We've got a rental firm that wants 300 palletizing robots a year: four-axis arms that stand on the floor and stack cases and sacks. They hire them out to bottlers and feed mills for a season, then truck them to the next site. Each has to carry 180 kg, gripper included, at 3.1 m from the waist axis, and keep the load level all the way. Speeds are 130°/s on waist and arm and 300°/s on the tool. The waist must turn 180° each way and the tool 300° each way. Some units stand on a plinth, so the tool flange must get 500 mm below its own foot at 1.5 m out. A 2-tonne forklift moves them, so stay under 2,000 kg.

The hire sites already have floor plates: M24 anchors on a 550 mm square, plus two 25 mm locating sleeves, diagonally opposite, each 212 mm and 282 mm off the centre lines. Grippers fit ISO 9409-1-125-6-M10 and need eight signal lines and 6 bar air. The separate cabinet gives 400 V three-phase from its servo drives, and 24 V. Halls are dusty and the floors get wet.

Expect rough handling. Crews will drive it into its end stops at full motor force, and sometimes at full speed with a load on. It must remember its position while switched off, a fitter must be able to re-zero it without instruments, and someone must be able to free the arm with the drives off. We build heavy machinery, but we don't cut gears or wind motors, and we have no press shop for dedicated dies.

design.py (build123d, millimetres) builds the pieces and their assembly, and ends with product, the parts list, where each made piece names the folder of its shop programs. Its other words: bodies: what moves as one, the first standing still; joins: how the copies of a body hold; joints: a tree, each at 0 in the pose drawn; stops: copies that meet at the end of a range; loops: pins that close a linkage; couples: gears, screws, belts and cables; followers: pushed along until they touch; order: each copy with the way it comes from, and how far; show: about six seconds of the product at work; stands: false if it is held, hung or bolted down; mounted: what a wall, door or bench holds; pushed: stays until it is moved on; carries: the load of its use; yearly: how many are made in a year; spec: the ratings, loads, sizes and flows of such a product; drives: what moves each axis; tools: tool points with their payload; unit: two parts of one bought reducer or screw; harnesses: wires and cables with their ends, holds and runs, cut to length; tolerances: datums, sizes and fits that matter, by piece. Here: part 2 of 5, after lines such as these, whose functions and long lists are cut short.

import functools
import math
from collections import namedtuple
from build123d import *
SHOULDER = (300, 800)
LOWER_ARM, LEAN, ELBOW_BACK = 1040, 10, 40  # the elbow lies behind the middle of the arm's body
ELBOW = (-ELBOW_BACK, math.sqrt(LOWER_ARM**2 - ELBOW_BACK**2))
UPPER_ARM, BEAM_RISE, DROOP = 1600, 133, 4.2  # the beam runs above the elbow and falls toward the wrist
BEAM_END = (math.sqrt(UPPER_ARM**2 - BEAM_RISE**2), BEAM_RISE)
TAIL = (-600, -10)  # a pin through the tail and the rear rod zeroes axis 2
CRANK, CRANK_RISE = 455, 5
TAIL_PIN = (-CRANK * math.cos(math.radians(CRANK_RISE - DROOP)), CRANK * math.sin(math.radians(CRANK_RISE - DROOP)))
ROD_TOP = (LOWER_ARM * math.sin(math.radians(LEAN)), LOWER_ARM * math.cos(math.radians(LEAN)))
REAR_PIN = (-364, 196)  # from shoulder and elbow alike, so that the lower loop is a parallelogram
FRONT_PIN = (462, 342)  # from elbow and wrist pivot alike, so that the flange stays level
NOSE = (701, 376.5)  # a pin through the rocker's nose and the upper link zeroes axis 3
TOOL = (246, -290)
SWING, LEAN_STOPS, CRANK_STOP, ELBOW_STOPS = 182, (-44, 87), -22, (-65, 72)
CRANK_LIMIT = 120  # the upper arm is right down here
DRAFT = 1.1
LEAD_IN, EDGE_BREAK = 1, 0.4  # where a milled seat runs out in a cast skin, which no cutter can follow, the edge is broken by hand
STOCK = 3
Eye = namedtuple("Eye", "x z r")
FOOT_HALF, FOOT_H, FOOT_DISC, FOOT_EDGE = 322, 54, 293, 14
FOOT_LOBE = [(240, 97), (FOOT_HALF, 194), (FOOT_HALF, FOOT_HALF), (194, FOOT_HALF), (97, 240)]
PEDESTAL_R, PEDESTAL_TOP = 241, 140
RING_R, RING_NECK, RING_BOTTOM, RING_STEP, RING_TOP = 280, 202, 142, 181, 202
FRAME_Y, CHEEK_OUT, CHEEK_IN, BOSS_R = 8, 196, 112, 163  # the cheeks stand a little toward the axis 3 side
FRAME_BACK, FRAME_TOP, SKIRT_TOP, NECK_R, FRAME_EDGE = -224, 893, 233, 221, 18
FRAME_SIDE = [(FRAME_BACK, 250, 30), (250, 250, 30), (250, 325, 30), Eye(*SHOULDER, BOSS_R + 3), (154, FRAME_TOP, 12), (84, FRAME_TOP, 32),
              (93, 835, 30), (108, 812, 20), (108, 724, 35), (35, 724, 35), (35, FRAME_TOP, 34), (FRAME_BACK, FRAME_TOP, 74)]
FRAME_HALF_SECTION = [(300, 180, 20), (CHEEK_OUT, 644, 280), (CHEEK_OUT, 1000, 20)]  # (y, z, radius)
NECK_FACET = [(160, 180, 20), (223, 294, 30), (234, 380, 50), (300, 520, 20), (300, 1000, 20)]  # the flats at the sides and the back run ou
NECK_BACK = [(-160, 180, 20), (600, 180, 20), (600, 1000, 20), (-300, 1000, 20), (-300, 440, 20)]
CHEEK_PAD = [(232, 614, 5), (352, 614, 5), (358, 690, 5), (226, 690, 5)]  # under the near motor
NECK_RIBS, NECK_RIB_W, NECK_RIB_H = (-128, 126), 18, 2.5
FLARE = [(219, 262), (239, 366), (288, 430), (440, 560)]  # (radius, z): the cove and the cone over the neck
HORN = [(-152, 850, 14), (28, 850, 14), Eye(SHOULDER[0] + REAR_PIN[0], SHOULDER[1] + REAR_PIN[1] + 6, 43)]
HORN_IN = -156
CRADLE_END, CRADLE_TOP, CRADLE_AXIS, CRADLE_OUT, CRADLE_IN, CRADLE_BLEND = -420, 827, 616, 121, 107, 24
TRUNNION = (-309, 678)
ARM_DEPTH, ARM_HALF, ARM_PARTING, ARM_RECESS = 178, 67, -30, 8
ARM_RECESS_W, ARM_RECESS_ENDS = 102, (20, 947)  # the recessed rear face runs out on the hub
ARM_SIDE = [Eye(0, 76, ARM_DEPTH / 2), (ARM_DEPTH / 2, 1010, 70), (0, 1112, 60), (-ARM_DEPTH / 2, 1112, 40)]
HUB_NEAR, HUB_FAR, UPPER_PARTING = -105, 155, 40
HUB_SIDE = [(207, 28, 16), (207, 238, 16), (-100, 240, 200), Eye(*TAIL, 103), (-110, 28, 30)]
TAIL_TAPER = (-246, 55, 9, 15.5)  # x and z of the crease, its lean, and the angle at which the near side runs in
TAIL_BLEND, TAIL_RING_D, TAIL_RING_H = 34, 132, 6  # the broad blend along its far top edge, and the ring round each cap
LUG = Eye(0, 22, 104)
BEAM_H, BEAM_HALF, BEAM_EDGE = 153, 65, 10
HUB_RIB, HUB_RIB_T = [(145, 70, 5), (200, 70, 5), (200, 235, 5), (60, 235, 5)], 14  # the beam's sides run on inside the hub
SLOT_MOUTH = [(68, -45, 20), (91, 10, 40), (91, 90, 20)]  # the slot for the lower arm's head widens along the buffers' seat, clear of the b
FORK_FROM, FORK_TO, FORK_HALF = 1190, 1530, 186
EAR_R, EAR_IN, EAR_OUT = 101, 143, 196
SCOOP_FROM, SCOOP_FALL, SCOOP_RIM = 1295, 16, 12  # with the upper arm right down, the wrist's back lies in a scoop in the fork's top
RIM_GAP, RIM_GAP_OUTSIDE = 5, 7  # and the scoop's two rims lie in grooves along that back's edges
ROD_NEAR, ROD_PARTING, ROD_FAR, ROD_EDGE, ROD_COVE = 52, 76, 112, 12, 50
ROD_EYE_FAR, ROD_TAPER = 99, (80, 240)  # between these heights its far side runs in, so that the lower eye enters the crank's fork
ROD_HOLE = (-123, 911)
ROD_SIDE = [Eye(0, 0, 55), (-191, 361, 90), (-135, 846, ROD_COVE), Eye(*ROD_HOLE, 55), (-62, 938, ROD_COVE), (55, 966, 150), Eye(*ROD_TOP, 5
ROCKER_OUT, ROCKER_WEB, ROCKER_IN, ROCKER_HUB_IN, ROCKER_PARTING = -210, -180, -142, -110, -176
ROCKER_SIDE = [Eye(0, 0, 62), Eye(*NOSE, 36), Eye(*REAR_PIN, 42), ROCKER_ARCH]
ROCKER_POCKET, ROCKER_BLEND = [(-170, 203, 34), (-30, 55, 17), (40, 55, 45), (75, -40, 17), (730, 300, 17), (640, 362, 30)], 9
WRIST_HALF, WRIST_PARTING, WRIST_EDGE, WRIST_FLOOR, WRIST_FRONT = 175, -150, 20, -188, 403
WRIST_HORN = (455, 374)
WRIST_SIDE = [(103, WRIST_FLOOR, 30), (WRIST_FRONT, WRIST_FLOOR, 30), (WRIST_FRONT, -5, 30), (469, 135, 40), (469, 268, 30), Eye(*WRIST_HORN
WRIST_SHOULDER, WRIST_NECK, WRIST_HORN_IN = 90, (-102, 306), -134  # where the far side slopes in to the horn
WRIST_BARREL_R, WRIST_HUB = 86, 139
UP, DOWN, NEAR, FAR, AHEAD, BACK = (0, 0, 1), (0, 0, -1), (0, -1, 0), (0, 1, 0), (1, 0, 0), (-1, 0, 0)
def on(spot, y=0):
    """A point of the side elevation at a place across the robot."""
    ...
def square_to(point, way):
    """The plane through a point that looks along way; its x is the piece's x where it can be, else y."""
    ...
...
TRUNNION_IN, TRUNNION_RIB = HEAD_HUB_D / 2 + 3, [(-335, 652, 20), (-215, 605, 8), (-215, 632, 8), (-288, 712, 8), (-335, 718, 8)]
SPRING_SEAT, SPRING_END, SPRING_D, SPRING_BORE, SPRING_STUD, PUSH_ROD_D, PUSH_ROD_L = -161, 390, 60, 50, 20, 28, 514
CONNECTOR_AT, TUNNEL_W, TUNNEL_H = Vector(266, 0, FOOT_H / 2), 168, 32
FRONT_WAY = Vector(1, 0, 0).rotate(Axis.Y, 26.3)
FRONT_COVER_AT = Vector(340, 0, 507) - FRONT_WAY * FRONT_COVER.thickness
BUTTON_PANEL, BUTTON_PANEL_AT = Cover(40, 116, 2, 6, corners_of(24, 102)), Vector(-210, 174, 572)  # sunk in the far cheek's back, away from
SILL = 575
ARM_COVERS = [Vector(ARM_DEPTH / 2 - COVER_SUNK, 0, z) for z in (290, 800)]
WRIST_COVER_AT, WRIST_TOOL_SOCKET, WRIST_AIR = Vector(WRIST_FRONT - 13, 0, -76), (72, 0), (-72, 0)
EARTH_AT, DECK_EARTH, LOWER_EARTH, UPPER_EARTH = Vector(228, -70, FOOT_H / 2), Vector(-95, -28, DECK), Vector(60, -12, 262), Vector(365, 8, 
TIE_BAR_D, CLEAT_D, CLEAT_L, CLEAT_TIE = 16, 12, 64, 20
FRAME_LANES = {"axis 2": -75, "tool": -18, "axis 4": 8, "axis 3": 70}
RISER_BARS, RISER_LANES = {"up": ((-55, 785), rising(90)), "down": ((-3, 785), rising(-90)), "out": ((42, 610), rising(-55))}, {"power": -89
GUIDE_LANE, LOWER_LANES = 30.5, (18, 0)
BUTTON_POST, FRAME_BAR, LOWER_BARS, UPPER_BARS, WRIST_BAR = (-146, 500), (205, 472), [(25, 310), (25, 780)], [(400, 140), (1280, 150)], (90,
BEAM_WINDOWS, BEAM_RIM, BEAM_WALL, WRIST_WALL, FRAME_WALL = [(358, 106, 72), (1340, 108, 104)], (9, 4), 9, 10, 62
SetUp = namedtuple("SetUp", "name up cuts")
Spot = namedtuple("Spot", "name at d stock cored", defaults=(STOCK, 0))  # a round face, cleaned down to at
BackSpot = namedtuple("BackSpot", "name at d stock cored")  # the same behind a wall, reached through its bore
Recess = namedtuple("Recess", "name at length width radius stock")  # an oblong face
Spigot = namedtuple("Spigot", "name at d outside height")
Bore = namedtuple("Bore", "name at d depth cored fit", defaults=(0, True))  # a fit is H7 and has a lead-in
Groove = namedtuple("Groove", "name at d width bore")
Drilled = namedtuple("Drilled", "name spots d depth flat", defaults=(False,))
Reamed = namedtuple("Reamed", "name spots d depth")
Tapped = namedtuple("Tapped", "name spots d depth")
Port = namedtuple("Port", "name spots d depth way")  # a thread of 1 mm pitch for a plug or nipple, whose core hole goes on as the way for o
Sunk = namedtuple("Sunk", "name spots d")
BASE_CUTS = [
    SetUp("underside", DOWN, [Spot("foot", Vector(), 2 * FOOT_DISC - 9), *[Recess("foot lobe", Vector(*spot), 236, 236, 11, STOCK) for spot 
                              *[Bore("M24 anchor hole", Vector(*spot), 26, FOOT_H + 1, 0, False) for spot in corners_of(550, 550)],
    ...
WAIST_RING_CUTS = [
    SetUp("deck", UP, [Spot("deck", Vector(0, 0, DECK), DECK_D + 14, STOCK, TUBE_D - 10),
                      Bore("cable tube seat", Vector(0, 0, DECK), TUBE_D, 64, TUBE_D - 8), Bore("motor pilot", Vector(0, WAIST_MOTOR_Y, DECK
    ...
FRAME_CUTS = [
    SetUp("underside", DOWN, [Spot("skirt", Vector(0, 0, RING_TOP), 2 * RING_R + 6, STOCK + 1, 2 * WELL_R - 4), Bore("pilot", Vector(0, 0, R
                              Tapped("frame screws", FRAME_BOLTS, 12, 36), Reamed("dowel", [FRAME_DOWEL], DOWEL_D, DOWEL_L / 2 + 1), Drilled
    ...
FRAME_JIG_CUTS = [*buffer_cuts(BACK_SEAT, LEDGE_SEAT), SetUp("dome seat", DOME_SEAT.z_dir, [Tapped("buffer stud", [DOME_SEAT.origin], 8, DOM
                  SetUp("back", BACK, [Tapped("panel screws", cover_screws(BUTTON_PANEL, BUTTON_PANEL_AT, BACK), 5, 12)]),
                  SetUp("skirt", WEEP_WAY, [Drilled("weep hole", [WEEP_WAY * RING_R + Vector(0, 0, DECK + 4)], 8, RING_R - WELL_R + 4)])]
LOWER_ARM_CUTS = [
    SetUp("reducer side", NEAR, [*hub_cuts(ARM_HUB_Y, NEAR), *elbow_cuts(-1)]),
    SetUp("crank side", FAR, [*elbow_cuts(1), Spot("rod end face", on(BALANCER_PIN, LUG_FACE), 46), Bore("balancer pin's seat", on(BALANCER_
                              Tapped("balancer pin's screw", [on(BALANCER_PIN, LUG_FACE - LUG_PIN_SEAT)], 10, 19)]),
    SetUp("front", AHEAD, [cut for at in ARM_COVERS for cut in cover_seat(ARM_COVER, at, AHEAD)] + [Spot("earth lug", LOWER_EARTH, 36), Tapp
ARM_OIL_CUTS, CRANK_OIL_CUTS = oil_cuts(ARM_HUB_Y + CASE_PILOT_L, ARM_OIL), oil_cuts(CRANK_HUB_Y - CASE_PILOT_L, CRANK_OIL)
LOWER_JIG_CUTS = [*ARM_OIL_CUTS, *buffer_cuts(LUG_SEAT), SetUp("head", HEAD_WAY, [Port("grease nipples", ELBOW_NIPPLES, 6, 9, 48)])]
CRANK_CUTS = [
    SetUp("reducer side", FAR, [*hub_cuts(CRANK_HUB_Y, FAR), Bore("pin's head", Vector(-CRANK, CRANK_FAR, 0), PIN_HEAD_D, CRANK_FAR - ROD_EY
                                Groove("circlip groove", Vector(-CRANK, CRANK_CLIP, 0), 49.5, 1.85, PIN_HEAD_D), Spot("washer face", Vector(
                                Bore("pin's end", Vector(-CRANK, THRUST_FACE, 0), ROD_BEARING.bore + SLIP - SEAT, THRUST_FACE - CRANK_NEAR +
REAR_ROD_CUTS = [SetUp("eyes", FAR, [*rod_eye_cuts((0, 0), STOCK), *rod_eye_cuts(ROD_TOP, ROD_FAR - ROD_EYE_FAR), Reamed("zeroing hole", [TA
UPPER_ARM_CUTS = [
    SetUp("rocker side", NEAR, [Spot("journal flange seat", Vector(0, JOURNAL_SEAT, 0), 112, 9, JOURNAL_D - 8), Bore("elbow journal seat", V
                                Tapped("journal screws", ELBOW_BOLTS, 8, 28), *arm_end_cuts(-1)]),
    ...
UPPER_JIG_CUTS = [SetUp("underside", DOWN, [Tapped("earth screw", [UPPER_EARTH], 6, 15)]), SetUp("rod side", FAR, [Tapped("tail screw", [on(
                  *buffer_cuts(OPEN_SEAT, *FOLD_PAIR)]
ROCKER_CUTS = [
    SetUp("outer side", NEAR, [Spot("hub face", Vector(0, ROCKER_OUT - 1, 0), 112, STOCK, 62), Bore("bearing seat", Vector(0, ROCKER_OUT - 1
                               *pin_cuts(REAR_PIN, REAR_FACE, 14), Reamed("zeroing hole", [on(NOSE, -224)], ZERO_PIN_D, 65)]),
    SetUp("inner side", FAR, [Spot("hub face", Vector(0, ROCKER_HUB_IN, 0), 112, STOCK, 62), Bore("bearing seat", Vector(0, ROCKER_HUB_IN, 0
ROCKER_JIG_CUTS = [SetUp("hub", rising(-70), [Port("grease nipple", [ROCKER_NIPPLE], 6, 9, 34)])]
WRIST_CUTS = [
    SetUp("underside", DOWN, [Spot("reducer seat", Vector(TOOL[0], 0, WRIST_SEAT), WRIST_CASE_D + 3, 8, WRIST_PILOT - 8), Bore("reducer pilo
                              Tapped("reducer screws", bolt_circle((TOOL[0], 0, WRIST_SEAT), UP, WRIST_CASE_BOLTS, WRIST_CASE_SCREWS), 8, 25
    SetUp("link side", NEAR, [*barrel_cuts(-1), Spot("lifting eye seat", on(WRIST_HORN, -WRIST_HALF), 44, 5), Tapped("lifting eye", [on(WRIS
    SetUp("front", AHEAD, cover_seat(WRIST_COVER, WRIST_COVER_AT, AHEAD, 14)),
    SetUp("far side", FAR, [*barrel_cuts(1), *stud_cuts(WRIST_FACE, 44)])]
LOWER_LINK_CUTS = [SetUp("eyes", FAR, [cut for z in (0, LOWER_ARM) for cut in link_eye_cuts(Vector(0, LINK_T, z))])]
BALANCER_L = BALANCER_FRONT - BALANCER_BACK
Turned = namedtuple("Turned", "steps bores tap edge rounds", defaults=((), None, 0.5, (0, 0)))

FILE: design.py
TOOL_FLANGE = Turned([(176, TOOL_T), (60 + SLIP, 5)], [(80, 8), (40, TOOL_T - 3)], edge=1)
# The tie rod clamps both journals, the spacer, the shim and the washer solid, with 70 kN. The spacer is ground to set the elbow's bearings; the shim sets the rocker's.
# The cones of elbow and wrist are in their housings before the journals, and no anvil reaches them: the journals slide into them (g6), so that no press force goes through the rollers.
ELBOW_SEAT = ELBOW_FACE + GUARD_T - SPACER_HALF
ROCKER_JOURNAL = Turned([(45 + SLIP / 2, ELBOW_SEAT), (JOURNAL_D + SLIP, 29 - GUARD_T), (110, 10), (ROCKER_SEAL.shaft, 13), (45 + SEAT, 20), (45 + SLIP / 2, 58 - SHIM_T)], [(17.5, 160 - SHIM_T)])
ELBOW_JOURNAL = Turned([(JOURNAL_D + 2 * SEAT, 86 - GUARD_T), (45 + SLIP / 2, ELBOW_SEAT)], tap=(16, 32))
ELBOW_SPACER = Turned([(ELBOW_SEAL.shaft, 2 * SPACER_HALF)], [(16.25, 2 * SPACER_HALF)])
JOURNAL_WASHER = Turned([(55, 8)], [(17, 8)])
WRIST_JOURNAL = Turned([(60 + SLIP / 2, 22), (WRIST_JOURNAL_D + SLIP, WRIST_JOURNAL_SEAT - WRIST_CONE + SHIM_T), (130, 10 - SHIM_T)], [(0, WRIST_JOURNAL_FLOOR), (40, WRIST_JOURNAL_L - WRIST_JOURNAL_FLOOR)])
CRANK_PIN = Turned([(ROD_BEARING.bore + SLIP / 2, ROD_BEARING_Y + ROD_BEARING.width - CRANK_NEAR), (PIN_HEAD_D + 2 * SEAT, CRANK_CLIP - ROD_BEARING_Y - ROD_BEARING.width)], tap=(12, 18))
TAIL_SHAFT = Turned([(TAIL_BORE + SLIP / 2, 47), (40 + SLIP / 2, 63)], [(20, 13), (CLEAR[12], 97)])
THRUST_WASHER = Turned([(PIN_HEAD_D - 1, ROD_BEARING_Y - THRUST_FACE)], [(40.2, ROD_BEARING_Y - THRUST_FACE)])
LINK_PIN = Turned([(44, 10), (30, 8), (25 + SLIP / 2, 64.5)], tap=(12, 25))
LINK_STUD = Turned([(44, 10), (30, 8), (25 + SLIP / 2, 19.5 + STUD_SEAT)], [(17, 10), (CLEAR[10], 27.5 + STUD_SEAT)])
BALANCER_PIN_SHAPE = Turned([(38, 3), (ROD_END.bore + SLIP / 2, ROD_END.width + LUG_PIN_SEAT - 0.5)], [(17, 10), (CLEAR[10], ROD_END.width + LUG_PIN_SEAT - 7.5)])
LINK_SPACER = Turned([(39, 3), (31, LINK_GAP + LINK_SHOULDER - 3)], [(25.2, LINK_GAP + LINK_SHOULDER)], edge=0.3)  # its foot spreads the screw's 35 kN to 60 MPa
PIN_WASHER = Turned([(46, WASHER_T)], [(CLEAR[12], WASHER_T)])
PIN_WASHER_CUTS = [SetUp("face", UP, [Sunk("screw head", [Vector(0, 0, WASHER_T)], 26.88)])]
WRIST_CAP = Turned([(39.8, 4), (200, 10)], edge=1)
TAIL_CAP = Turned([(TAIL_CAP_SEAT + CAP_PRESS, 10), (92, 12)], [(68, 14), (0, 8)], edge=1.5)
ROCKER_CAP = Turned([(ROCKER_BEARING.outside - LIGHT_GRIP + CAP_PRESS, 10), (88, 64)], [(62, 42), (0, 32)], edge=1.5, rounds=(0, 4))
PORT_CAP = Turned([(60 + CAP_PRESS, 12), (100, 34)], [(48, 30), (0, 16)], edge=1.5, rounds=(0, 5))
PIN_CAP = Turned([(58, 13)], [(46 - CAP_PRESS, 10), (0, 3)], rounds=(0, 5))
PORT_PLUG = Turned([(PLUG_D + CAP_PRESS, 14)], edge=1)
TAIL_PLUG = Turned([(TAIL_PLUG_D + CAP_PRESS, HUB_FAR - TAIL_SEATS[1])], edge=1)
TRUNNION_PIN = Turned([(44, 5), (36 + IRON_GRIP, 113.5 - HUB_FLAT), (30 + SLIP, BUSH_L - 0.5)])
TRUNNION_PIN_CUTS = [SetUp("head", DOWN, [Tapped("puller thread", [Vector()], 12, 18)])]
BALANCER_HOUSING = Turned([(BALANCER_D, BALANCER_L)], [(BALANCER_BORE + 6, 16), (BALANCER_BORE + 2, 60), (BALANCER_BORE, BALANCER_L - 76)], edge=1.5, rounds=(8, 0))
BALANCER_END = Turned([(60, 4), (BALANCER_BORE + 5.9, 16), (86, 20)], [(36, 6), (14, 34)], (16, 34), 1)
BALANCER_HEAD = Turned([(BALANCER_BORE + WIDE_SLIP, 4), (BALANCER_D, HEAD_T), (HEAD_HUB_D, HEAD_HUB_L)], [(SPRING_D + 0.2, 4 + HEAD_T + HEAD_HUB_L)])


# ---------------------------------------------------------------- sketching aids
def contour(corners, inset=0.0, plane=Plane.XZ):
    """The face of an outline, inset all round, on a plane."""
    spots = [Vector(c[0], c[1]) for c in corners]
    wraps = [c.r if isinstance(c, Eye) else 0 for c in corners]
    sides = []
    for k, a in enumerate(spots):
        after = (k + 1) % len(spots)
        run = spots[after] - a
        way = run.normalized().rotate(Axis.Z, math.degrees(math.asin((wraps[k] - wraps[after]) / run.length)))
        sides.append(Vector(way.Y, -way.X))
    arcs = []
    for k, corner in enumerate(corners):
        before, after = sides[k - 1], sides[k]
        turn = math.degrees(math.atan2(before.cross(after).Z, before.dot(after)))
        turn = turn % 360 if wraps[k] else turn
        radius, middle = math.copysign(corner[2], turn), before.rotate(Axis.Z, turn / 2)
        centre = spots[k] if wraps[k] else spots[k] - middle * (radius / math.cos(math.radians(turn / 2)))
        arcs.append([plane.from_local_coords(centre + out * (radius - inset)) for out in (before, middle, after)])
    edges = []
    for arc, following in zip(arcs, arcs[1:] + arcs[:1]):
        edges += [Edge.make_three_point_arc(*arc), Edge.make_line(arc[2], following[0])]
    return Face(Wire(edges))


def drafted(corners, near, parting, far, edge=0):
    """An outline drawn across y from near to far, with draft to both sides of the parting and rounded edges."""
    slope = math.tan(math.radians(DRAFT))
    levels = sorted({near, min(max(parting, near), far), far})
    with BuildPart() as body:
        loft([contour(corners, abs(y - parting) * slope, Plane.XZ.offset(-y)) for y in levels], ruled=True)
        if edge:
            ends = body.faces().filter_by(Plane.XZ)
            fillet([e for end in ends if abs(end.center().Y - parting) > 0.01 for e in end.edges()], edge)
    return body.part


def prism(corners, near, far, edge=0, plane=Plane.XZ):
    """An outline drawn straight from near to far: across y, or along the normal of another plane."""
    if plane == Plane.XZ:
        near, far = -far, -near
    with BuildPart() as body:
        extrude(contour(corners, 0, plane.offset(near)), far - near, dir=plane.z_dir)
        if edge:
            fillet([e for end in body.faces().filter_by(plane) for e in end.edges()], edge)
    return body.part


def boss(x, z, radius, near, parting, far, edge=0):
    """A round boss across y, with draft to both sides of the parting."""
    slope = math.tan(math.radians(DRAFT))
    levels = sorted({near, min(max(parting, near), far), far})
    with BuildPart() as body:
        with BuildSketch(Plane(origin=(x, 0, z))) as half:
            Polygon((0, near), *[(radius - abs(y - parting) * slope, y) for y in levels], (0, far), align=None)
            if edge:
                fillet([v for v in half.vertices() if v.X > 1 and abs(v.Y - parting) > 0.01], edge)
        revolve(axis=Axis((x, 0, z), (0, 1, 0)))
    return body.part


def drum(x, z, radius, near, far):
    """A plain cylinder across y."""
    return Solid.make_cylinder(radius, abs(far - near), Plane((x, min(near, far), z), x_dir=(0, 0, -1), z_dir=(0, 1, 0)))


def oblong(x0, z0, x1, z1, radius):
    return [(x0, z0, radius), (x1, z0, radius), (x1, z1, radius), (x0, z1, radius)]


def sector(radius, start, angle):
    rim = Edge.make_circle(radius, start_angle=start, end_angle=start + angle)
    return Face(Wire([Edge.make_line((0, 0), rim @ 0), rim, Edge.make_line(rim @ 1, (0, 0))]))


def creases(part, where):
    """The sharp edges of a part whose middle passes the test where."""
    found = []
    for edge in part.edges():
        middle = edge @ 0.5
        if where(middle):
            faces = [f for f in part.faces() if any(edge.is_same(e) for e in f.edges())]
            if len(faces) == 2 and faces[0].normal_at(middle).get_angle(faces[1].normal_at(middle)) > 8:
                found.append(edge)
    return found


def turned_outline(piece):
    """Half the section of a turned piece, as (radius, z), with its edges broken."""
    corners, z = [], 0
    for d, length in piece.steps:
        corners += [(d / 2, z), (d / 2, z + length)]
        z += length
    for d, length in (piece.bores or [(0, z)])[::-1]:
        corners += [(d / 2, z), (d / 2, z - length)]
        z -= length
    outline, rounds = [], dict(zip((0, 2 * len(piece.steps) - 1), piece.rounds))
    for k, corner in enumerate(corners):
        back, ahead = Vector(corners[k - 1]) - Vector(corner), Vector(corners[(k + 1) % len(corners)]) - Vector(corner)
        if corner[0] and ahead.cross(back).Z > 0 and min(back.length, ahead.length) > piece.edge:
            outline += [tuple(Vector(corner) + leg.normalized() * (rounds.get(k) or piece.edge))[:2] for leg in (back, ahead)]
        else:
            outline.append(corner)
    return outline


def half_section(outline):
    return Face(Wire.make_polygon([(r, 0, z) for r, z in outline]))


def drill_point(d, angle=140):
    return d / 2 / math.tan(math.radians(angle / 2))


def tap_drill(thread, depth):
    """Diameter and depth of the hole under a thread."""
    return round(thread - PITCH[thread], 1), depth + 2 * PITCH[thread]


def cut_outline(cut):
    """Half the section of what a cut takes away, as (radius, height over its point)."""
    r = cut.d / 2
    match cut:
        case Spot():
            return [(0, 0), (r, 0), (r, cut.stock + 1), (0, cut.stock + 1)]
        case BackSpot():
            return [(0, 0), (r, 0), (r, -cut.stock - 1), (0, -cut.stock - 1)]
        case Spigot():
            return [(r, 0), (cut.outside / 2, 0), (cut.outside / 2, cut.height + 1), (r - 2, cut.height + 1), (r, cut.height - LEAD_IN)]
        case Bore(fit=True):
            return [(0, -cut.depth), (r, -cut.depth), (r, -LEAD_IN), (r + LEAD_IN, 0), (0, 0)]
        case Bore() | Drilled(flat=True):
            return [(0, -cut.depth), (r, -cut.depth), (r, 1), (0, 1)]
        case Groove():
            return [(0, 0), (r, 0), (r, cut.width), (0, cut.width)]
        case Drilled():
            return [(0, -cut.depth - drill_point(cut.d)), (r, -cut.depth), (r, 1), (0, 1)]
        case Reamed():
            return [(0, -cut.depth - 1 - drill_point(cut.d - 0.2)), (r - 0.1, -cut.depth - 1), (r - 0.1, -cut.depth), (r, -cut.depth), (r, 1), (0, 1)]
        case Tapped():
            core, deep = tap_drill(cut.d, cut.depth)
            return [(0, -deep - drill_point(core)), (core / 2, -deep), (core / 2, -cut.depth), (r, -cut.depth), (r, 1), (0, 1)]
        case Port():
            return [(0, -cut.way - drill_point(cut.d - 1, 118)), (r - 0.5, -cut.way), (r - 0.5, -cut.depth), (r, -cut.depth), (r, 1), (0, 1)]
        case Sunk():
            return [(0, -r), (r, 0), (0, 0)]


def removed(setup):
    """The seats, faces and holes of one set-up: a list of solids for each."""
    found = []
    for cut in setup.cuts:
        if isinstance(cut, Recess):
            solid = prism(oblong(-cut.length / 2, -cut.width / 2, cut.length / 2, cut.width / 2, cut.radius), 0, cut.stock + 1, plane=Plane.XY).solid()
        else:
            solid = Solid.revolve(half_section(cut_outline(cut)), 360, Axis.Z)
        found.append([solid.moved(square_to(spot, setup.up).location) for spot in (cut.spots if "spots" in cut._fields else [cut.at])])
    return found


def machined(blank, setups):
    with BuildPart() as piece:
        add(blank)
        for setup in setups:
            for feature in removed(setup):
                add(feature, mode=Mode.SUBTRACT)
    return piece.part


def turned(shape):
    top = sum(length for _, length in shape.steps)
    with BuildPart() as piece:
        with BuildSketch(Plane.XZ):
            Polygon(*turned_outline(shape), align=None)
            for radius, (d, _), z in zip(shape.rounds, (shape.steps[0], shape.steps[-1]), (shape.rounds[0], top - shape.rounds[1])):
                if radius:
                    add(sector(radius, -90 if z == radius else 0, 90).moved(Pos(d / 2 - radius, z)))
        revolve(axis=Axis.Z)
        if shape.tap:
            revolve(half_section([(r, top + z) for r, z in cut_outline(Tapped("", [], *shape.tap))]), Axis.Z, mode=Mode.SUBTRACT)
    return piece.part


def cleat(at, along):
    """A cast horn that a cable tie goes round."""
    return Solid.make_cylinder(CLEAT_D / 2, CLEAT_L, square_to(Vector(at) - Vector(along) * CLEAT_L / 2, along))


def buffer_room(seat, margin, low, high):
    """A buffer's outline, wider by a margin, between two heights over its seat."""
    a, b = [size / 2 + margin for size in BUFFER_SIZE]
    return prism(oblong(-a, -b, a, b, 5 + margin), low, high, plane=seat)


def window(at, way, length, width, radius, depth=40):
    """A cored opening through a wall."""
    return prism(oblong(-length / 2, -width / 2, length / 2, width / 2, radius), -depth, 30, plane=square_to(at, way))


# ---------------------------------------------------------------- the castings' outer bodies
@functools.cache
def base_skin():
    with BuildPart() as skin:
        with BuildSketch() as foot:
            Circle(FOOT_DISC)
            with PolarLocations(0, 4):
                Polygon(*FOOT_LOBE, align=None)
            fillet(foot.vertices().filter_by(lambda v: abs(v.Y) > 1), 18)
        middle = foot.sketch.face().moved(Pos(Z=FOOT_H / 2))
        lean = FOOT_H / 2 * math.tan(math.radians(DRAFT))
        narrow = Face(foot.sketch.face().outer_wire().offset_2d(-lean))
        loft([narrow.moved(Pos(Z=-STOCK)), middle, narrow.moved(Pos(Z=FOOT_H))], ruled=True)
        fillet([e for f in skin.faces().filter_by(Plane.XY) for e in f.edges()], FOOT_EDGE)
        with Locations((0, 0, FOOT_H)):
            Cone(PEDESTAL_R + 1.7, PEDESTAL_R, PEDESTAL_TOP - FOOT_H, align=(Align.CENTER, Align.CENTER, Align.MIN))
        fillet(skin.faces().sort_by(Axis.Z)[-1].edges(), 12)
        fillet(creases(skin.part, lambda p: abs(p.Z - FOOT_H) < 0.01), 5)
    return skin.part


@functools.cache
def frame_body():
    """Faceted body and cheeks: the side outline, the front outline and the flare of the neck in one."""
    shift = lambda z: FRAME_Y if z > 500 else 0
    section = [(y + shift(z), z, r) for y, z, r in FRAME_HALF_SECTION] + [(shift(z) - y, z, r) for y, z, r in FRAME_HALF_SECTION[::-1]]
    with BuildPart() as body:
        add(drafted(FRAME_SIDE, -260, 0, 260))
        add(prism(section, -300, 500, plane=Plane.YZ), mode=Mode.INTERSECT)
        with BuildSketch(Plane.XZ):
            with BuildLine():
                ThreePointArc(*FLARE[:3])
                Polyline(FLARE[2], FLARE[3], (520, 650), (520, 1000), (0, 1000), (0, FLARE[0][1]), FLARE[0])
            make_face()
        revolve(axis=Axis.Z, mode=Mode.INTERSECT)
        fillet(creases(body.part, lambda p: p.Z > 300), FRAME_EDGE)
        add(prism(NECK_FACET + [(-y, z, r) for y, z, r in NECK_FACET[::-1]], -300, 500, plane=Plane.YZ), mode=Mode.INTERSECT)
        add(drafted(NECK_BACK, -310, 0, 310), mode=Mode.INTERSECT)
    return body.part


def neck_ribs():
    """Four low ribs that follow the neck's cove."""
    with BuildPart() as ribs:
        with BuildSketch(Plane.XZ):
            with BuildLine():
                foot, middle, top = [(r + NECK_RIB_H, z) for r, z in FLARE[:3]]
                ThreePointArc(foot, middle, top)
                Polyline(top, (0, top[1]), (0, foot[1]), foot)
            make_face()
        revolve(axis=Axis.Z)
        add([drafted(oblong(x - NECK_RIB_W / 2 - 4, FLARE[0][1], x + NECK_RIB_W / 2 + 4, 400, 7), -280, 0, 280) for x in NECK_RIBS], mode=Mode.INTERSECT)
    return ribs.part


def trough(half, top):
    """The U of the balancer's cradle, seen from the front."""
    return [(FRAME_Y + half, top, 3), (FRAME_Y - half, top, 3), Eye(FRAME_Y, CRADLE_AXIS, half)]

@functools.cache
def frame_skin():
    near = FRAME_Y - CHEEK_OUT
    with BuildPart() as cradle:
        add(prism(trough(CRADLE_OUT, 900), CRADLE_END - 10, -150, plane=Plane.YZ))
        add(drafted([(CRADLE_END, 450, 10), (-190, 450, 10), (-190, CRADLE_TOP + 16, 10), (-260, CRADLE_TOP, 120), (CRADLE_END, CRADLE_TOP, 58)], -140, 0, 140), mode=Mode.INTERSECT)
        fillet(creases(cradle.part, lambda p: p.X < -215), 7)
    with BuildPart() as blend:  # the cove round the cradle's root
        with BuildSketch(Plane((FRAME_BACK + 2.5, FRAME_Y + CRADLE_OUT - 0.2, CRADLE_AXIS))) as cove:
            Polygon((-CRADLE_BLEND, -5), (5, -5), (5, CRADLE_BLEND), (-CRADLE_BLEND, CRADLE_BLEND), align=None)
            with Locations((-CRADLE_BLEND, CRADLE_BLEND)):
                Circle(CRADLE_BLEND, mode=Mode.SUBTRACT)
        extrude(amount=CRADLE_TOP - CRADLE_AXIS - 9)
        mirror(about=Plane.XZ.offset(-FRAME_Y))
        revolve(cove.sketch, Axis((0, FRAME_Y, CRADLE_AXIS), (-1, 0, 0)), 180)
    with BuildPart() as pad:
        add(drafted(CHEEK_PAD, near - 20, near + 10, near + 10))
        add(Pos(Y=-NECK_RIB_H) * frame_body(), mode=Mode.INTERSECT)
    with BuildPart() as skin:
        add(frame_body())
        with BuildSketch(Plane.XZ) as skirt:
            Polygon((0, RING_TOP - STOCK - 5), (RING_R - 8, RING_TOP - STOCK), (RING_R, RING_TOP + 5), (RING_R, SKIRT_TOP - 1), (NECK_R, SKIRT_TOP + 1), (NECK_R, 385), (0, 385), align=None)
            fillet(skirt.vertices().filter_by(lambda v: v.X == RING_R), 4)
            fillet(skirt.vertices().filter_by(lambda v: abs(v.Y - SKIRT_TOP - 1) < 0.01), 12)
        revolve(axis=Axis.Z)
        add([cradle.part, blend.part, neck_ribs(), pad.part])
        add(drafted(HORN, near, 0, HORN_IN, 9))
    return skin.part


@functools.cache
def lower_arm_skin():
    with BuildPart() as skin:
        add(drafted(ARM_SIDE, -ARM_HALF, ARM_PARTING, ARM_HALF, 7))
    return skin.part


def tail_plane(inset=0):
    """The near side of the tail, which runs in toward the rear rod."""
    x, z, lean, angle = TAIL_TAPER
    normal = Vector(0, 1, 0).rotate(Axis.Z, -angle).rotate(Axis.Y, -lean)
    return Plane((x, HUB_NEAR, z), z_dir=normal).offset(inset)


def fork_plan(start, end, wall=0):
    """The beam seen from above: it flares into the wrist's fork."""
    half = [(start, BEAM_HALF - wall, 12), (FORK_FROM + wall / 5, BEAM_HALF - wall, 220)]
    if wall:
        half += [(end, BEAM_HALF - wall + (end - FORK_FROM - wall / 5) * (FORK_HALF - BEAM_HALF) / (FORK_TO - FORK_FROM), 20)]
    else:
        half += [(FORK_TO, FORK_HALF, 40), (end, FORK_HALF, 12)]
    return [(x, -y, r) for x, y, r in half] + half[::-1]


def rim_grooves(gap, outside):
    """Where the scoop's rims lie in the wrist when the upper arm is right down, with a gap over and inside each, and another outside it."""
    flare = Vector(FORK_TO - FORK_FROM, FORK_HALF - BEAM_HALF)
    across = Plane((FORK_FROM, BEAM_HALF, BEAM_RISE), x_dir=flare.rotate(Axis.Z, 90), z_dir=flare)
    rim = prism(oblong(-SCOOP_RIM - gap, -gap, outside, BEAM_H / 2 + gap, gap), 0, flare.length, plane=across)
    groove = Rot(Y=CRANK_LIMIT + DROOP) * Pos(-on(BEAM_END)) * rim
    return [groove, groove.mirror(Plane.XZ)]


def tail_blend():
    """What the broad blend takes off the tail's far top edge."""
    slope = max(contour(HUB_SIDE, (HUB_FAR - UPPER_PARTING - TAIL_BLEND) * math.tan(math.radians(DRAFT)) - 0.3).edges().filter_by(GeomType.LINE), key=lambda edge: edge.length + edge.center().Z)
    low, high = sorted((slope @ 0, slope @ 1), key=lambda spot: spot.X)
    run = (high - low).normalized()
    with BuildPart() as waste:
        with BuildSketch(Plane(low - run * 120 + Vector(0, HUB_FAR + 0.2, 0), x_dir=FAR, z_dir=run)):
            Rectangle(2 * TAIL_BLEND, 2 * TAIL_BLEND)
            with Locations((-TAIL_BLEND, -TAIL_BLEND)):
                Circle(TAIL_BLEND, mode=Mode.SUBTRACT)
        extrude(amount=slope.length + 300)
    return waste.part


def tail_rings():
    r = TAIL_RING_D / 2
    near = tail_plane().intersect(Axis(on(TAIL), FAR))
    with BuildPart() as ring:
        with BuildSketch(Plane.XZ) as half:
            Polygon((0, -2), (r + 2, -2), (r - TAIL_RING_H, TAIL_RING_H), (0, TAIL_RING_H), align=None)
            fillet(half.vertices().filter_by(lambda v: v.X > 0 and v.Y > 0), 10)
        revolve(axis=Axis.Z)
    return [Plane(near, z_dir=-tail_plane().z_dir) * ring.part, square_to(on(TAIL, HUB_FAR), FAR) * ring.part]


def beam_openings(margin, low, high):
    return [prism(oblong(x - length / 2 - margin, -width / 2 - margin, x + length / 2 + margin, width / 2 + margin, 16 + margin), low, high, plane=Plane.XY) for x, length, width in BEAM_WINDOWS]


@functools.cache
def upper_arm_skin():
    low, high = BEAM_RISE - BEAM_H / 2, BEAM_RISE + BEAM_H / 2
    with BuildPart() as hub:
        add(drafted(HUB_SIDE, HUB_NEAR, UPPER_PARTING, HUB_FAR))
        split(bisect_by=tail_plane())
        fillet(creases(hub.part, lambda p: abs(p.Y - HUB_NEAR) < 0.01 and abs(tail_plane().to_local_coords(p).Z) < 0.01), 40)
        fillet(creases(hub.part, lambda p: True), 11)
    with BuildPart() as beam:
        add(drafted(oblong(100, low, BEAM_END[0] + 60, high, 10), -200, UPPER_PARTING, 200))
        add(prism(fork_plan(170, BEAM_END[0]), 0, 300, plane=Plane.XY), mode=Mode.INTERSECT)
        fillet(creases(beam.part, lambda p: True), BEAM_EDGE)
    with BuildPart() as skin:
        add(hub.part)
        add(beam.part)
        fillet(creases(skin.part, lambda p: 200 < p.X < 210), 9)
        add(boss(*LUG, HUB_NEAR, UPPER_PARTING, UPPER_PARTING, 16))
        add(boss(*LUG, UPPER_PARTING, UPPER_PARTING, HUB_FAR, 4))
        add(boss(*BEAM_END, EAR_R, -EAR_OUT - STOCK, UPPER_PARTING, EAR_OUT + STOCK))
    return skin.part


@functools.cache
def rocker_skin():
    arch_rib = [Eye(0, 0, 60), (60, 190, 30), (-215, 190, 15), (-215, 146, 12), (-88, 122, 150)]
    with BuildPart() as pocket:
        loft([contour(ROCKER_POCKET, 0, Plane.XZ.offset(1 - ROCKER_OUT)), contour(ROCKER_POCKET, 6, Plane.XZ.offset(-ROCKER_WEB))], ruled=True)
        add(prism(oblong(-300, -150, 850, 500, 10), ROCKER_OUT - 10, ROCKER_OUT - 0.1))
        fillet(creases(pocket.part, lambda p: -250 < p.X < 800 and -100 < p.Z < 450), ROCKER_BLEND)
    with BuildPart() as skin:
        add(drafted(ROCKER_SIDE, ROCKER_OUT, ROCKER_PARTING, ROCKER_IN, 10))
        add(pocket.part, mode=Mode.SUBTRACT)
        add(drafted(arch_rib, ROCKER_PARTING, ROCKER_PARTING, ROCKER_HUB_IN, 4))
        add(boss(*NOSE, 46, -224, ROCKER_PARTING, ROCKER_IN + 1, 3))
    return skin.part


def wrist_section(wall=0):
    """The wrist seen from the front: the far side slopes in to the horn."""
    far, (neck_y, neck_z) = WRIST_HALF - wall, WRIST_NECK
    if wall:
        return [(-far, -300, 20), (far, -300, 20), (far, WRIST_SHOULDER - wall / 2, 20), (neck_y, neck_z - 1.3 * wall, 20), (-far, neck_z - 1.3 * wall, 20)]
    return [(-far, -300, 30), (far, -300, 30), (far, WRIST_SHOULDER, 30), (neck_y, neck_z, 10), (neck_y, 500, 30), (-far, 500, 30)]


@functools.cache
def wrist_skin():
    with BuildPart() as skin:
        add(drafted(WRIST_SIDE, -WRIST_HALF - 5, WRIST_PARTING, WRIST_HALF + 5))
        add(prism(wrist_section(), -200, 600, plane=Plane.YZ), mode=Mode.INTERSECT)
        fillet(creases(skin.part, lambda p: True), WRIST_EDGE)
    return skin.part


# ---------------------------------------------------------------- castings, with their machining stock
@functools.cache
def base_casting():
    with BuildPart() as base:
        add(base_skin())
        with BuildSketch(Plane.XZ) as room:
            pilot, flange = WAIST_PILOT / 2 - STOCK, WAIST_FLANGE / 2 + 3
            Polygon((0, BASE_FLOOR), (pilot, BASE_FLOOR), (pilot, WAIST_SEAT + STOCK), (flange, WAIST_SEAT + STOCK), (flange, 150), (0, 150), align=None)
            fillet(room.vertices().filter_by(lambda v: v.X > 0 and v.Y < 150), 3)
        revolve(axis=Axis.Z, mode=Mode.SUBTRACT)
        with BuildSketch(Plane.XZ):  # the flat for the connector plate
            flat = CONNECTOR_AT.X + STOCK
            Polygon((flat - 1, -10), (300, -10), (300, FOOT_H + 10), (flat - 1, FOOT_H + 10), (flat, FOOT_H / 2), align=None)
        extrude(amount=119, both=True, mode=Mode.SUBTRACT)
        add(window(CONNECTOR_AT + Vector(10, 0), AHEAD, TUNNEL_W, TUNNEL_H, 8, 140), mode=Mode.SUBTRACT)
        with BuildSketch(Plane.XY.offset(BASE_FLOOR - 5)):  # the foot's plate runs on under the reducer, but for the cables' trough
            Circle(WAIST_PILOT / 2)
            with Locations((100, 0)):
                SlotOverall(360, TUNNEL_W + 8, mode=Mode.SUBTRACT)
        extrude(amount=BASE_SLAB - BASE_FLOOR + 5)
        add(prism(oblong(EARTH_AT.X - 26, -TUNNEL_W / 2 - 5, EARTH_AT.X + STOCK, EARTH_AT.Y + 10, 3), 5, 48, plane=Plane.XY))
        with BuildSketch(Plane.XY.offset(WAIST_SEAT + WAIST_FLANGE_T - 2)):  # notches for the stop ring's tongues
            with PolarLocations(0, TONGUES, STOP_TURN):
                add(sector(TONGUE_R + 2, -TONGUE_ANGLE / 2 - 0.5, TONGUE_ANGLE + 1))
            Circle(ABUTMENT_R, mode=Mode.SUBTRACT)
        extrude(amount=25, taper=-DRAFT, mode=Mode.SUBTRACT)
        with BuildSketch(Plane.XY.offset(92)):  # slots round the pedestal
            with PolarLocations(PEDESTAL_R + 2, 8):
                RectangleRounded(20, 18, 4)
        extrude(amount=55, taper=-2, mode=Mode.SUBTRACT)
    return base.part


def make_base():
    return machined(base_casting(), BASE_CUTS)


@functools.cache
def waist_ring_casting():
    with BuildPart() as ring:
        with BuildSketch(Plane.XZ) as half:
            hole, top = TUBE_D / 2 - STOCK, RING_TOP + STOCK
            Polygon((hole, RING_BOTTOM - STOCK), (RING_NECK - 1, RING_BOTTOM - STOCK), (RING_NECK, RING_STEP), (RING_R - 0.5, RING_STEP), (RING_R, RING_TOP - 5), (RING_R - 8, top),
                    (DECK_D / 2 + 5, top), (DECK_D / 2 + 3, DECK + STOCK), (hole, DECK + STOCK), align=None)
            fillet(half.vertices().filter_by(lambda v: v.X == RING_NECK), 13)
            fillet(half.vertices().filter_by(lambda v: v.X == RING_R - 0.5), 4)
        revolve(axis=Axis.Z)
    return ring.part


def make_waist_ring():
    return machined(waist_ring_casting(), WAIST_RING_CUTS)


@functools.cache
def frame_outside():
    with BuildPart() as frame:
        add(frame_skin())
        add(boss(*ANCHOR, 37, REAR_FACE - PIN_SEAT - STOCK, 0, -170, 3))
        add(boss(*PORT, 52, -190 - STOCK, 0, -150))
        add(boss(*PORT, 37, 180, 0, 207 + STOCK))
        add(boss(*TRUNNION, 40, -117, 0, 132, 3))
    return frame.part


@functools.cache
def frame_casting():
    x, z = SHOULDER
    between = [(-192, 440, 20), (120, 440, 20), (150, 400, 20), (250, 420, 20), (345, SILL, 6), (600, SILL, 10), (600, 1100, 10), (-300, 1100, 10), (-300, CRADLE_TOP + 3, 10),
               (-212, CRADLE_TOP + 3, 6), (-212, 670, 20), (-192, 630, 20)]
    pocket = [Eye(x, z, CASE_D / 2 + 6), (600, z - 148, 20), (600, 1100, 20), (x + 25, 1100, 20), (x + 25, z + 148, 4)]  # the reducers slide in from the front
    half = [(110, 400, 20), (182, 412, 25), (CHEEK_OUT - FRAME_WALL, 644, 200), (CHEEK_OUT - FRAME_WALL, 900, 10)]
    with BuildPart() as relief:  # the cheeks are hollowed from inside, within a rim
        add(prism([(-180, 408, 30), (150, 408, 30), (262, 510, 25), (262, 615, 25), (130, 685, 40), (-8, 685, 40), (-8, 850, 25), (-100, 850, 25), (-100, 765, 45), (-180, 765, 25)], -200, 220))
        add(prism([(FRAME_Y + y, z, r) for y, z, r in half] + [(FRAME_Y - y, z, r) for y, z, r in half[::-1]], -200, 300, plane=Plane.YZ), mode=Mode.INTERSECT)
    with BuildPart() as anvil:  # it stands out from the near cheek, behind the lower arm's hub
        tip = BACK_SEAT.origin.Y + BUFFER_SIZE[0] / 2
        add(prism([(ANVIL_NEAR - 10, 640, 5), (LUG_FAR, 640, 5), (LUG_FAR, 756, 60), (tip, 790, 20), (tip, 910, 5), (ANVIL_NEAR - 10, 910, 5)], 60, 165, plane=Plane.YZ))
        add(drafted(ANVIL_SIDE, ANVIL_NEAR, 0, ANVIL_FAR), mode=Mode.INTERSECT)
        add(prism(oblong(50, 630, ANVIL_BACK - 6, 770, 2), -SPRING_D / 2 - 5, ANVIL_FAR), mode=Mode.SUBTRACT)  # room for the gas spring
        add(drum(x, z, BOSS_R + 4, -130, ANVIL_FAR), mode=Mode.SUBTRACT)
        add(prism(oblong(-BUFFER_SIZE[0] / 2 - ANVIL_COVE, -200, 200, 200, ANVIL_COVE + 10), 0, 200, ANVIL_COVE, BACK_SEAT), mode=Mode.SUBTRACT)  # the buffer's seat sweeps up into the cheek
        split(bisect_by=Plane(leaning(LEAN_STOPS[1]) * LUG_SEAT.offset(BUFFER_H).location))
    with BuildPart() as ledge:  # under the crank
        add(prism(oblong(-200, 524, LEDGE_SEAT.origin.X + 27, 590, 4), CRANK_NEAR, 180, 3))
        split(bisect_by=LEDGE_SEAT, keep=Keep.BOTTOM)
    with BuildPart() as frame:
        add(frame_outside())
        with BuildSketch(Plane.XZ) as well:
            Polygon((0, 180), (WELL_R, 180), (WELL_R, 510), (0, 510), align=None)
            fillet(well.vertices().filter_by(lambda v: v.X > 0 and v.Y > 500), 30)
        revolve(axis=Axis.Z, mode=Mode.SUBTRACT)
        add(prism(between, FRAME_Y - CHEEK_IN, FRAME_Y + CHEEK_IN, 5), mode=Mode.SUBTRACT)
        add(anvil.part)
        add(prism(trough(CRADLE_IN, 900), CRADLE_END - 10, -150, plane=Plane.YZ), mode=Mode.SUBTRACT)
        add(window(FRONT_COVER_AT, FRONT_WAY, 196, 68, 20), mode=Mode.SUBTRACT)
        for side in (-1, 1):
            across = lambda a, b: sorted((FRAME_Y + side * a, FRAME_Y + side * b))
            add(prism(pocket, *across(90, CHEEK_BACK + 2), CHEEK_COVE), mode=Mode.SUBTRACT)
            add(drum(x, z, SHOULDER_CARRIER / 2 + 1, *across(CHEEK_BACK - STOCK, CHEEK_BACK + 5)))
            add(drum(x, z, FLANGE_PILOT / 2 - STOCK, *across(150, 220)), mode=Mode.SUBTRACT)
            add(prism(oblong(x - TRENCH_W / 2, 515, x + TRENCH_W / 2, z - 60, 8), *across(90, 183), 3), mode=Mode.SUBTRACT)  # trench for the motor's leads
        add(relief.part, mode=Mode.SUBTRACT)
        add(prism(oblong(-72, 450, 72, 634, 12), 100, WAIST_MOTOR_Y + 72, 6), mode=Mode.SUBTRACT)  # room to lift the waist motor off its gear
        add([ledge.part, prism(TRUNNION_RIB, FRAME_Y - CRADLE_IN - 8, -TRUNNION_IN, 4), prism(TRUNNION_RIB, TRUNNION_IN, FRAME_Y + CRADLE_IN + 8, 4)])
        add(prism(oblong(-DOME_D / 2, -24, DOME_D / 2 + 10, 17, 4), -24, 0, plane=DOME_SEAT))
        panel = BUTTON_PANEL_AT
        add([window(panel, BACK, BUTTON_PANEL.length + 3, BUTTON_PANEL.width + 3, 7, 0), window(panel, BACK, 26, 84, 6, 50)], mode=Mode.SUBTRACT)
        add(prism(oblong(-192, 475, -156, panel.Z - 30, 8), 135, panel.Y + 11), mode=Mode.SUBTRACT)  # way for the buttons' wires
        add(drum(*BUTTON_POST, CLEAT_D / 2, 105, 190))
        add([drum(*PORT, 27, -220, 0), drum(*PORT, 24.5, 0, 220)], mode=Mode.SUBTRACT)
        add(drum(*ANCHOR, 20, HORN_IN - 5, REAR_FACE + STOCK))
        add([drum(*FRAME_BAR, TIE_BAR_D / 2, -185, 200), *[cleat(on(FRAME_BAR, y), AHEAD) for y in FRAME_LANES.values()]])
        for bar, way in RISER_BARS.values():
            add([drum(*bar, TIE_BAR_D / 2, -170, max(RISER_LANES.values()) + 10), *[cleat(on(bar, y), way) for y in RISER_LANES.values()]])
    return frame.part


def make_frame():
    return machined(frame_casting(), FRAME_CUTS + FRAME_JIG_CUTS)


def lower_arm_hub():
    return boss(0, 0, BOSS_R + 1, ARM_HUB_Y - STOCK, ARM_PARTING, ARM_DISC_IN)


@functools.cache
def lower_arm_outside():
    with BuildPart() as arm:
        add(lower_arm_skin())
        add(lower_arm_hub())
        with Locations(Rot(Y=-BALANCER_AHEAD)):
            add([drafted(LUG_SIDE, -66, ARM_PARTING, LUG_FAR), drafted(LUG_HEEL, LUG_NEAR, ARM_PARTING, -60)])
        add(boss(*BALANCER_PIN, 21, ARM_PARTING, ARM_PARTING, LUG_FACE + STOCK))
        add(boss(*ELBOW, 59, -ELBOW_FACE - STOCK, ARM_PARTING, ELBOW_FACE + STOCK))
    return arm.part


@functools.cache
def lower_arm_casting():
    top, inside = ELBOW[1], ARM_DEPTH / 2 - 30
    with BuildPart() as room:
        add(drum(0, 0, BOSS_R + 6, ARM_ROOT_IN, 80))
        fillet(room.faces().sort_by(Axis.Y)[0].edges(), ARM_ROOT_COVE)
    with BuildPart() as recess:
        low, high = ARM_RECESS_ENDS
        add(window(Vector(-ARM_DEPTH / 2, 0, (low + high) / 2), BACK, ARM_RECESS_W, high - low, 6, ARM_RECESS))
        add(lower_arm_hub(), mode=Mode.SUBTRACT)
    with BuildPart() as arm:
        add(lower_arm_outside())
        add(drum(0, 0, CASE_D / 2 - STOCK, -80, ARM_HUB_Y + CASE_PILOT_L + 2), mode=Mode.SUBTRACT)
        add(room.part, mode=Mode.SUBTRACT)  # room for the crank's hub and the cables
        add(prism(oblong(-inside, 190, inside, top - 65, 20), -43, 43, 10), mode=Mode.SUBTRACT)
        add(prism(oblong(4 - inside, 120, inside - 4, 260, 20), ARM_ROOT_IN + 1, 45, 5), mode=Mode.SUBTRACT)
        add(prism([(-52, top - 150, 15), (56, top - 150, 15), (56, top - 30, 15), (130, top - 10, 15), (130, top + 130, 15),
                   (-120, top + 130, 15), (-120, top + 12, 10), (-77, top + 12, 10), (-77, top - 75, 40)], -ELBOW_WAY, ELBOW_WAY, 5), mode=Mode.SUBTRACT)  # cable way over the tie rod
        add(drum(*ELBOW, ELBOW_SEAL.outside / 2 - STOCK, -80, 80), mode=Mode.SUBTRACT)
        add(recess.part, mode=Mode.SUBTRACT)
        add([window(Vector(2 - ARM_DEPTH / 2, 0, top), (-1, 0, 0), 66, 150, 6, 0), Solid.make_cylinder(22, 50, Plane((-100, 0, top - 34), z_dir=AHEAD))], mode=Mode.SUBTRACT)
        for at in ARM_COVERS:
            add(window(at, AHEAD, 62, 112, 20), mode=Mode.SUBTRACT)
        add(prism(oblong(LOWER_EARTH.X - 22, LOWER_EARTH.Z - 11, LOWER_EARTH.X + STOCK, LOWER_EARTH.Z + 11, 2), -50, LOWER_EARTH.Y + 11))
        for bar, y in zip(LOWER_BARS, LOWER_LANES):
            add([drum(*bar, TIE_BAR_D / 2, -50, 50), cleat(on(bar, y), UP)])
    return arm.part


def make_lower_arm():
    return machined(lower_arm_casting(), LOWER_ARM_CUTS + LOWER_JIG_CUTS)


@functools.cache
def crank_outside():
    plan = [(-560, CRANK_NEAR, 5), (-330, CRANK_NEAR, 100), (-230, CRANK_DISC_IN + 1, 100), (200, CRANK_DISC_IN + 1, 5), (200, 82, 5), (-190, 82, 100), (-365, CRANK_FAR, 100), (-560, CRANK_FAR, 5)]
    with BuildPart() as crank:
        add(drafted(CRANK_SIDE, 10, CRANK_PARTING, CRANK_FAR + 10))
        add(prism(plan, -300, 200, plane=Plane.XY), mode=Mode.INTERSECT)
        fillet(creases(crank.part, lambda p: True), 5)
        add(boss(0, 0, BOSS_R + 1, CRANK_DISC_IN, CRANK_PARTING, CRANK_HUB_Y + STOCK))
        add(boss(0, 0, CASE_D / 2 - 2.5, CRANK_HUB_Y - CASE_PILOT_L - 2, 100, 100), mode=Mode.SUBTRACT)
    return crank.part


@functools.cache
def crank_casting():
    fork = [Eye(-CRANK, 0, ROD_SIDE[0].r + 5), (-308, 148, 10), (-660, 148, 10), (-611, -139, 10)]  # the rear rod swings here
    with BuildPart() as crank:
        add(crank_outside())
        add(prism(fork, THRUST_FACE - 1, ROD_EYE_FAR + 3, 4), mode=Mode.SUBTRACT)
        add(drum(-CRANK, 0, PIN_HEAD_D / 2 - 0.5, CRANK_DISC_IN, THRUST_FACE + STOCK))
    return crank.part


def make_crank():
    return machined(crank_casting(), CRANK_CUTS + CRANK_OIL_CUTS)


@functools.cache
def rear_rod_casting():
    thin, (low, high) = ROD_EYE_FAR - 3, ROD_TAPER
    front = [(ROD_NEAR, -100, 5), (thin, -100, 5), (thin, low, 300), (ROD_FAR, high, 300), (ROD_FAR, 1200, 5), (ROD_NEAR, 1200, 5)]
    with BuildPart() as rod:
        add(drafted(ROD_SIDE, ROD_NEAR - 5, ROD_PARTING, ROD_FAR + 5))
        add(prism(front, -400, 400, plane=Plane.YZ), mode=Mode.INTERSECT)
        fillet(creases(rod.part, lambda p: True), ROD_EDGE)
        add(boss(0, 0, 40, ROD_PARTING, ROD_PARTING, ROD_EYE_FAR + STOCK))
        add([drum(0, 0, 30, 0, 150), drum(*ROD_TOP, 30, 0, 150), drum(*ROD_HOLE, 15, 0, 150)], mode=Mode.SUBTRACT)
    return rod.part


def make_rear_rod():
    return machined(rear_rod_casting(), REAR_ROD_CUTS)


@functools.cache
def upper_arm_outside():
    with BuildPart() as arm:
        add(upper_arm_skin())
        add(tail_blend(), mode=Mode.SUBTRACT)
        add([*tail_rings(), boss(*TAIL, 47, TAIL_FACES[0] - STOCK, UPPER_PARTING, UPPER_PARTING)])
        add(beam_openings(BEAM_RIM[0], *[BEAM_RISE - BEAM_H / 2 + side * BEAM_RIM[1] for side in (-1, 1)]))  # their rims
    return arm.part

@functools.cache
def upper_arm_casting():
    low, high = BEAM_RISE - BEAM_H / 2 + BEAM_WALL + 1, BEAM_RISE + BEAM_H / 2 - BEAM_WALL - 1
    x, z = BEAM_END
    fork = [(x - 90, z - 150, 10), (x + 150, z - 150, 10), (x + 150, z + 150, 10), (x - 160, z + 150, 10), (x - 95, z, 90)]
    lip, brow = [FOLD_SEAT.origin + FOLD_SEAT.z_dir.rotate(Axis.Y, 90) * along for along in (-97, 88)]
    floor = square_to((SCOOP_FROM, 0, z + BEAM_H / 2), rising(90 - SCOOP_FALL))
    with BuildPart() as scoop:
        add(prism(fork_plan(60, x, SCOOP_RIM), z - 50, z + 150, plane=Plane.XY))
        add(prism(oblong(SCOOP_FROM - 40, z - 100, x - 60, z + 200, 10), -EAR_IN, EAR_IN), mode=Mode.INTERSECT)
        split(bisect_by=floor)
        fillet(scoop.edges(), 4)
    with BuildPart() as room:
        add(prism([(190, 88, 16), (190, 222, 16), (-100, 224, 180), (-360, 143, 16), (-360, -27, 16), (-112, 46, 30), (-70, 88, 16)], HUB_NEAR + 14, HUB_FAR - 14, 10))
        add(prism([(-340, 148, 10), (-500, 104, 14), (-500, -68, 14), (-340, -22, 10)], HUB_NEAR, -12, 6))
        split(bisect_by=tail_plane(14))  # the tail's prongs are solid: they bear the pin, and weigh against the wrist
        add(prism(fork_plan(60, x - 90, BEAM_WALL), low, high, 8, Plane.XY))
        split(bisect_by=floor.offset(-BEAM_WALL - 1), keep=Keep.BOTTOM)
        add(prism([(along - 14, up, r) for along, up, r in fork], -200, 200), mode=Mode.SUBTRACT)
        add([prism(oblong(-100, -45, 100, 105, 5), -24, 40, plane=FOLD_SEAT), buffer_room(OPEN_SEAT, 10, -22, 20)], mode=Mode.SUBTRACT)  # metal behind the buffers
        rib = prism(HUB_RIB, BEAM_HALF - BEAM_WALL, BEAM_HALF - BEAM_WALL + HUB_RIB_T)
        add([rib, rib.mirror(Plane.XZ)], mode=Mode.SUBTRACT)
    with BuildPart() as arm:
        add(upper_arm_outside())
        add([room.part, scoop.part, buffer_room(OPEN_SEAT, 3, 0, 2 * BUFFER_H)], mode=Mode.SUBTRACT)
        add(prism([(-215, -130, 15), (lip.X, -130, 15), (lip.X, lip.Z, 8), (brow.X, brow.Z, 40), (-110, brow.Z, 40)], -72, 72, 5), mode=Mode.SUBTRACT)  # the lower arm's head swings here
        add(prism(SLOT_MOUTH + [(-across, along, r) for across, along, r in SLOT_MOUTH[::-1]], 0, 110, 12, FOLD_SEAT), mode=Mode.SUBTRACT)
        add(prism([(-740, -150, 10), (-392, -150, 10), (-380, 30, 70), (-440, 170, 10), (-740, 170, 10)], THRUST_FACE - 1, ROD_FAR + 4, 3), mode=Mode.SUBTRACT)  # the tail's fork
        add(drum(*TAIL_PIN, TAIL_BORE / 2 - 1, TAIL_FLOOR, THRUST_FACE + STOCK))
        add(prism(fork, -EAR_IN, EAR_IN, 3), mode=Mode.SUBTRACT)
        add([drum(x, z, 31, -210, 210), drum(0, 0, JOURNAL_D / 2 - 4, -120, 170), drum(LUG.x, LUG.z, LUG.r - 22, 60, 120) - drum(0, 0, 44, 60, 120)], mode=Mode.SUBTRACT)
        add(window(Vector(x - 110, 0, z), AHEAD, 90, 112, 20, 60), mode=Mode.SUBTRACT)
        add(beam_openings(0, low - 22, low + 3), mode=Mode.SUBTRACT)
        add(prism(oblong(UPPER_EARTH.X - 12, UPPER_EARTH.Z, UPPER_EARTH.X + 12, UPPER_EARTH.Z + 12, 2), UPPER_EARTH.Y - 10, BEAM_HALF - 5))
        for bar, half in zip(UPPER_BARS, (60, 93)):
            add([drum(*bar, TIE_BAR_D / 2, -half, half), cleat(on(bar), AHEAD)])
    return arm.part


def make_upper_arm():
    return machined(upper_arm_casting(), UPPER_ARM_CUTS + UPPER_JIG_CUTS)


@functools.cache
def rocker_casting():
    hollow = [(-262, 176, 10), (-70, 150, 100), (-44, 62, 10), (45, 62, 50), (72, -11, 10), (630, 312, 12), (630, 384, 12), (-262, 238, 10)]
    with BuildPart() as rocker:
        add(rocker_skin())
        add(drafted(hollow, ROCKER_WEB + 14, -100, -100, 5), mode=Mode.SUBTRACT)
        add(boss(*FRONT_PIN, 27, ROCKER_PARTING, ROCKER_PARTING, NOSE_FACE + STOCK))
        add(drafted(oblong(REAR_PIN[0] - 80, 100, REAR_PIN[0] + 85, 300, 10), HORN_IN, -100, -100, 4), mode=Mode.SUBTRACT)  # the lower link swings here
        add(boss(*REAR_PIN, 20, ROCKER_PARTING, ROCKER_PARTING, REAR_FACE + STOCK))
        add(boss(0, 0, 52, ROCKER_OUT - 1 - STOCK, ROCKER_PARTING, ROCKER_HUB_IN + STOCK))
        add([drum(0, 0, 33, -230, -90), boss(*NOSE, 28, ROCKER_PARTING + 1, -100, -100, 4)], mode=Mode.SUBTRACT)
    return rocker.part


def make_rocker():
    return machined(rocker_casting(), ROCKER_CUTS + ROCKER_JIG_CUTS)


@functools.cache
def wrist_outside():
    with BuildPart() as wrist:
        add(wrist_skin())
        add(boss(0, 0, WRIST_BARREL_R, -WRIST_HUB - 20, WRIST_PARTING, WRIST_HUB + 20))
        add(boss(*WRIST_HORN, 32, -WRIST_HALF - 4, WRIST_PARTING, WRIST_PARTING, 2))
    return wrist.part


@functools.cache
def wrist_casting():
    floor, front = WRIST_SEAT + 21, WRIST_FRONT - 29
    inside = [(112, floor, 16), (front, floor, 16), (front, -20, 16), (454, 138, 16), (454, 268, 16), (334, 265, 16), (70, 44, 16), (70, -40, 30), (38, -92, 10)]
    swing = [(-200, -140, 10), (20, -108, 10), Eye(0, 0, EAR_R + 4), (105, 9, 10), (153, 78, 10), (-65, 230, 10), (-200, 230, 10)]  # the arm's ears
    with BuildPart() as room:
        add(prism(inside, WRIST_WALL - WRIST_HALF + 1, WRIST_HALF - WRIST_WALL - 1, 10))
        add(prism(wrist_section(WRIST_WALL), 0, 500, plane=Plane.YZ), mode=Mode.INTERSECT)
        for side in (-1, 1):
            add(prism([(0, -200, 10), (100, -200, 10), (100, -80, 40), (122, -30, 40), (122, 10, 40), (168, 78, 20), (0, 200, 10)], *sorted((side * 108, side * 200)), 6), mode=Mode.SUBTRACT)
        add(rim_grooves(RIM_GAP + WRIST_WALL, WRIST_HALF), mode=Mode.SUBTRACT)  # metal behind the grooves, out to the side walls
    with BuildPart() as wrist:
        add(wrist_outside())
        add([room.part, *rim_grooves(RIM_GAP, RIM_GAP_OUTSIDE)], mode=Mode.SUBTRACT)
        for side in (-1, 1):
            add(prism(swing, *sorted((side * (WRIST_HUB - 1), side * 220)), 3), mode=Mode.SUBTRACT)
        add(drum(0, 0, 60, -WRIST_HUB - STOCK, WRIST_HUB + STOCK))
        add(drum(0, 0, END_COVER.outside / 2 - STOCK, -200, 200), mode=Mode.SUBTRACT)
        add(prism([(-120, -52, 10), (110, -52, 10), (110, 50, 10), (52, 50, 10), (40, 120, 10), (-120, 120, 10)], -40, 40, 6), mode=Mode.SUBTRACT)  # cable way through the barrel
        add(prism([(250, 255, 10), (420, 298, 60), (600, 298, 10), (600, 500, 10), (250, 500, 10)], WRIST_HORN_IN, -90, 4), mode=Mode.SUBTRACT)  # the upper link swings here
        add([window(WRIST_COVER_AT, AHEAD, 180, 76, 20), *pins([Vector(TOOL[0], 0)], WRIST_PILOT - 2 * STOCK, -200, -140)], mode=Mode.SUBTRACT)
        add(drum(*FRONT_PIN, 20, WRIST_PARTING, WRIST_FACE + STOCK))
        add([drum(*WRIST_BAR, TIE_BAR_D / 2, -115, 115), cleat(on(WRIST_BAR), AHEAD)])
    return wrist.part


def make_wrist_housing():
    return machined(wrist_casting(), WRIST_CUTS)


# ---------------------------------------------------------------- links
def lower_link_outline():
    with BuildSketch() as outline:
        with Locations((0, LOWER_ARM / 2)):
            Rectangle(LOWER_LINK_W, LOWER_ARM)
        with Locations((0, 0), (0, LOWER_ARM)):
            Circle(LOWER_LINK_EYE)
        fillet(outline.vertices().filter_by(lambda v: abs(abs(v.X) - LOWER_LINK_W / 2) < 0.01), 25)
    return outline.sketch


def lower_link_blank():
    with BuildPart() as link:
        extrude(Plane.XZ * lower_link_outline(), LINK_T, dir=FAR)
    return link.part


def make_lower_link():
    with BuildPart() as link:
        add(lower_link_blank())
        chamfer(creases(link.part, lambda p: True), EDGE_BREAK)
    return machined(link.part, LOWER_LINK_CUTS)


def upper_link_outline():
    r, rise, knee = UPPER_LINK_H / 2, UPPER_LINK_RISE, UPPER_LINK_KNEE
    with BuildSketch() as outline:
        add(contour([Eye(0, 0, r), (50, -r, 100), (knee, rise - r, 200), (UPPER_ARM - 60, rise - r, 30), (UPPER_ARM - 25, -r, 25), Eye(UPPER_ARM, 0, r),
                     Eye(UPPER_ARM + WRIST_HORN[0] - FRONT_PIN[0], rise, r), (knee, rise + r, 200)], plane=Plane.XY))
    return outline.sketch
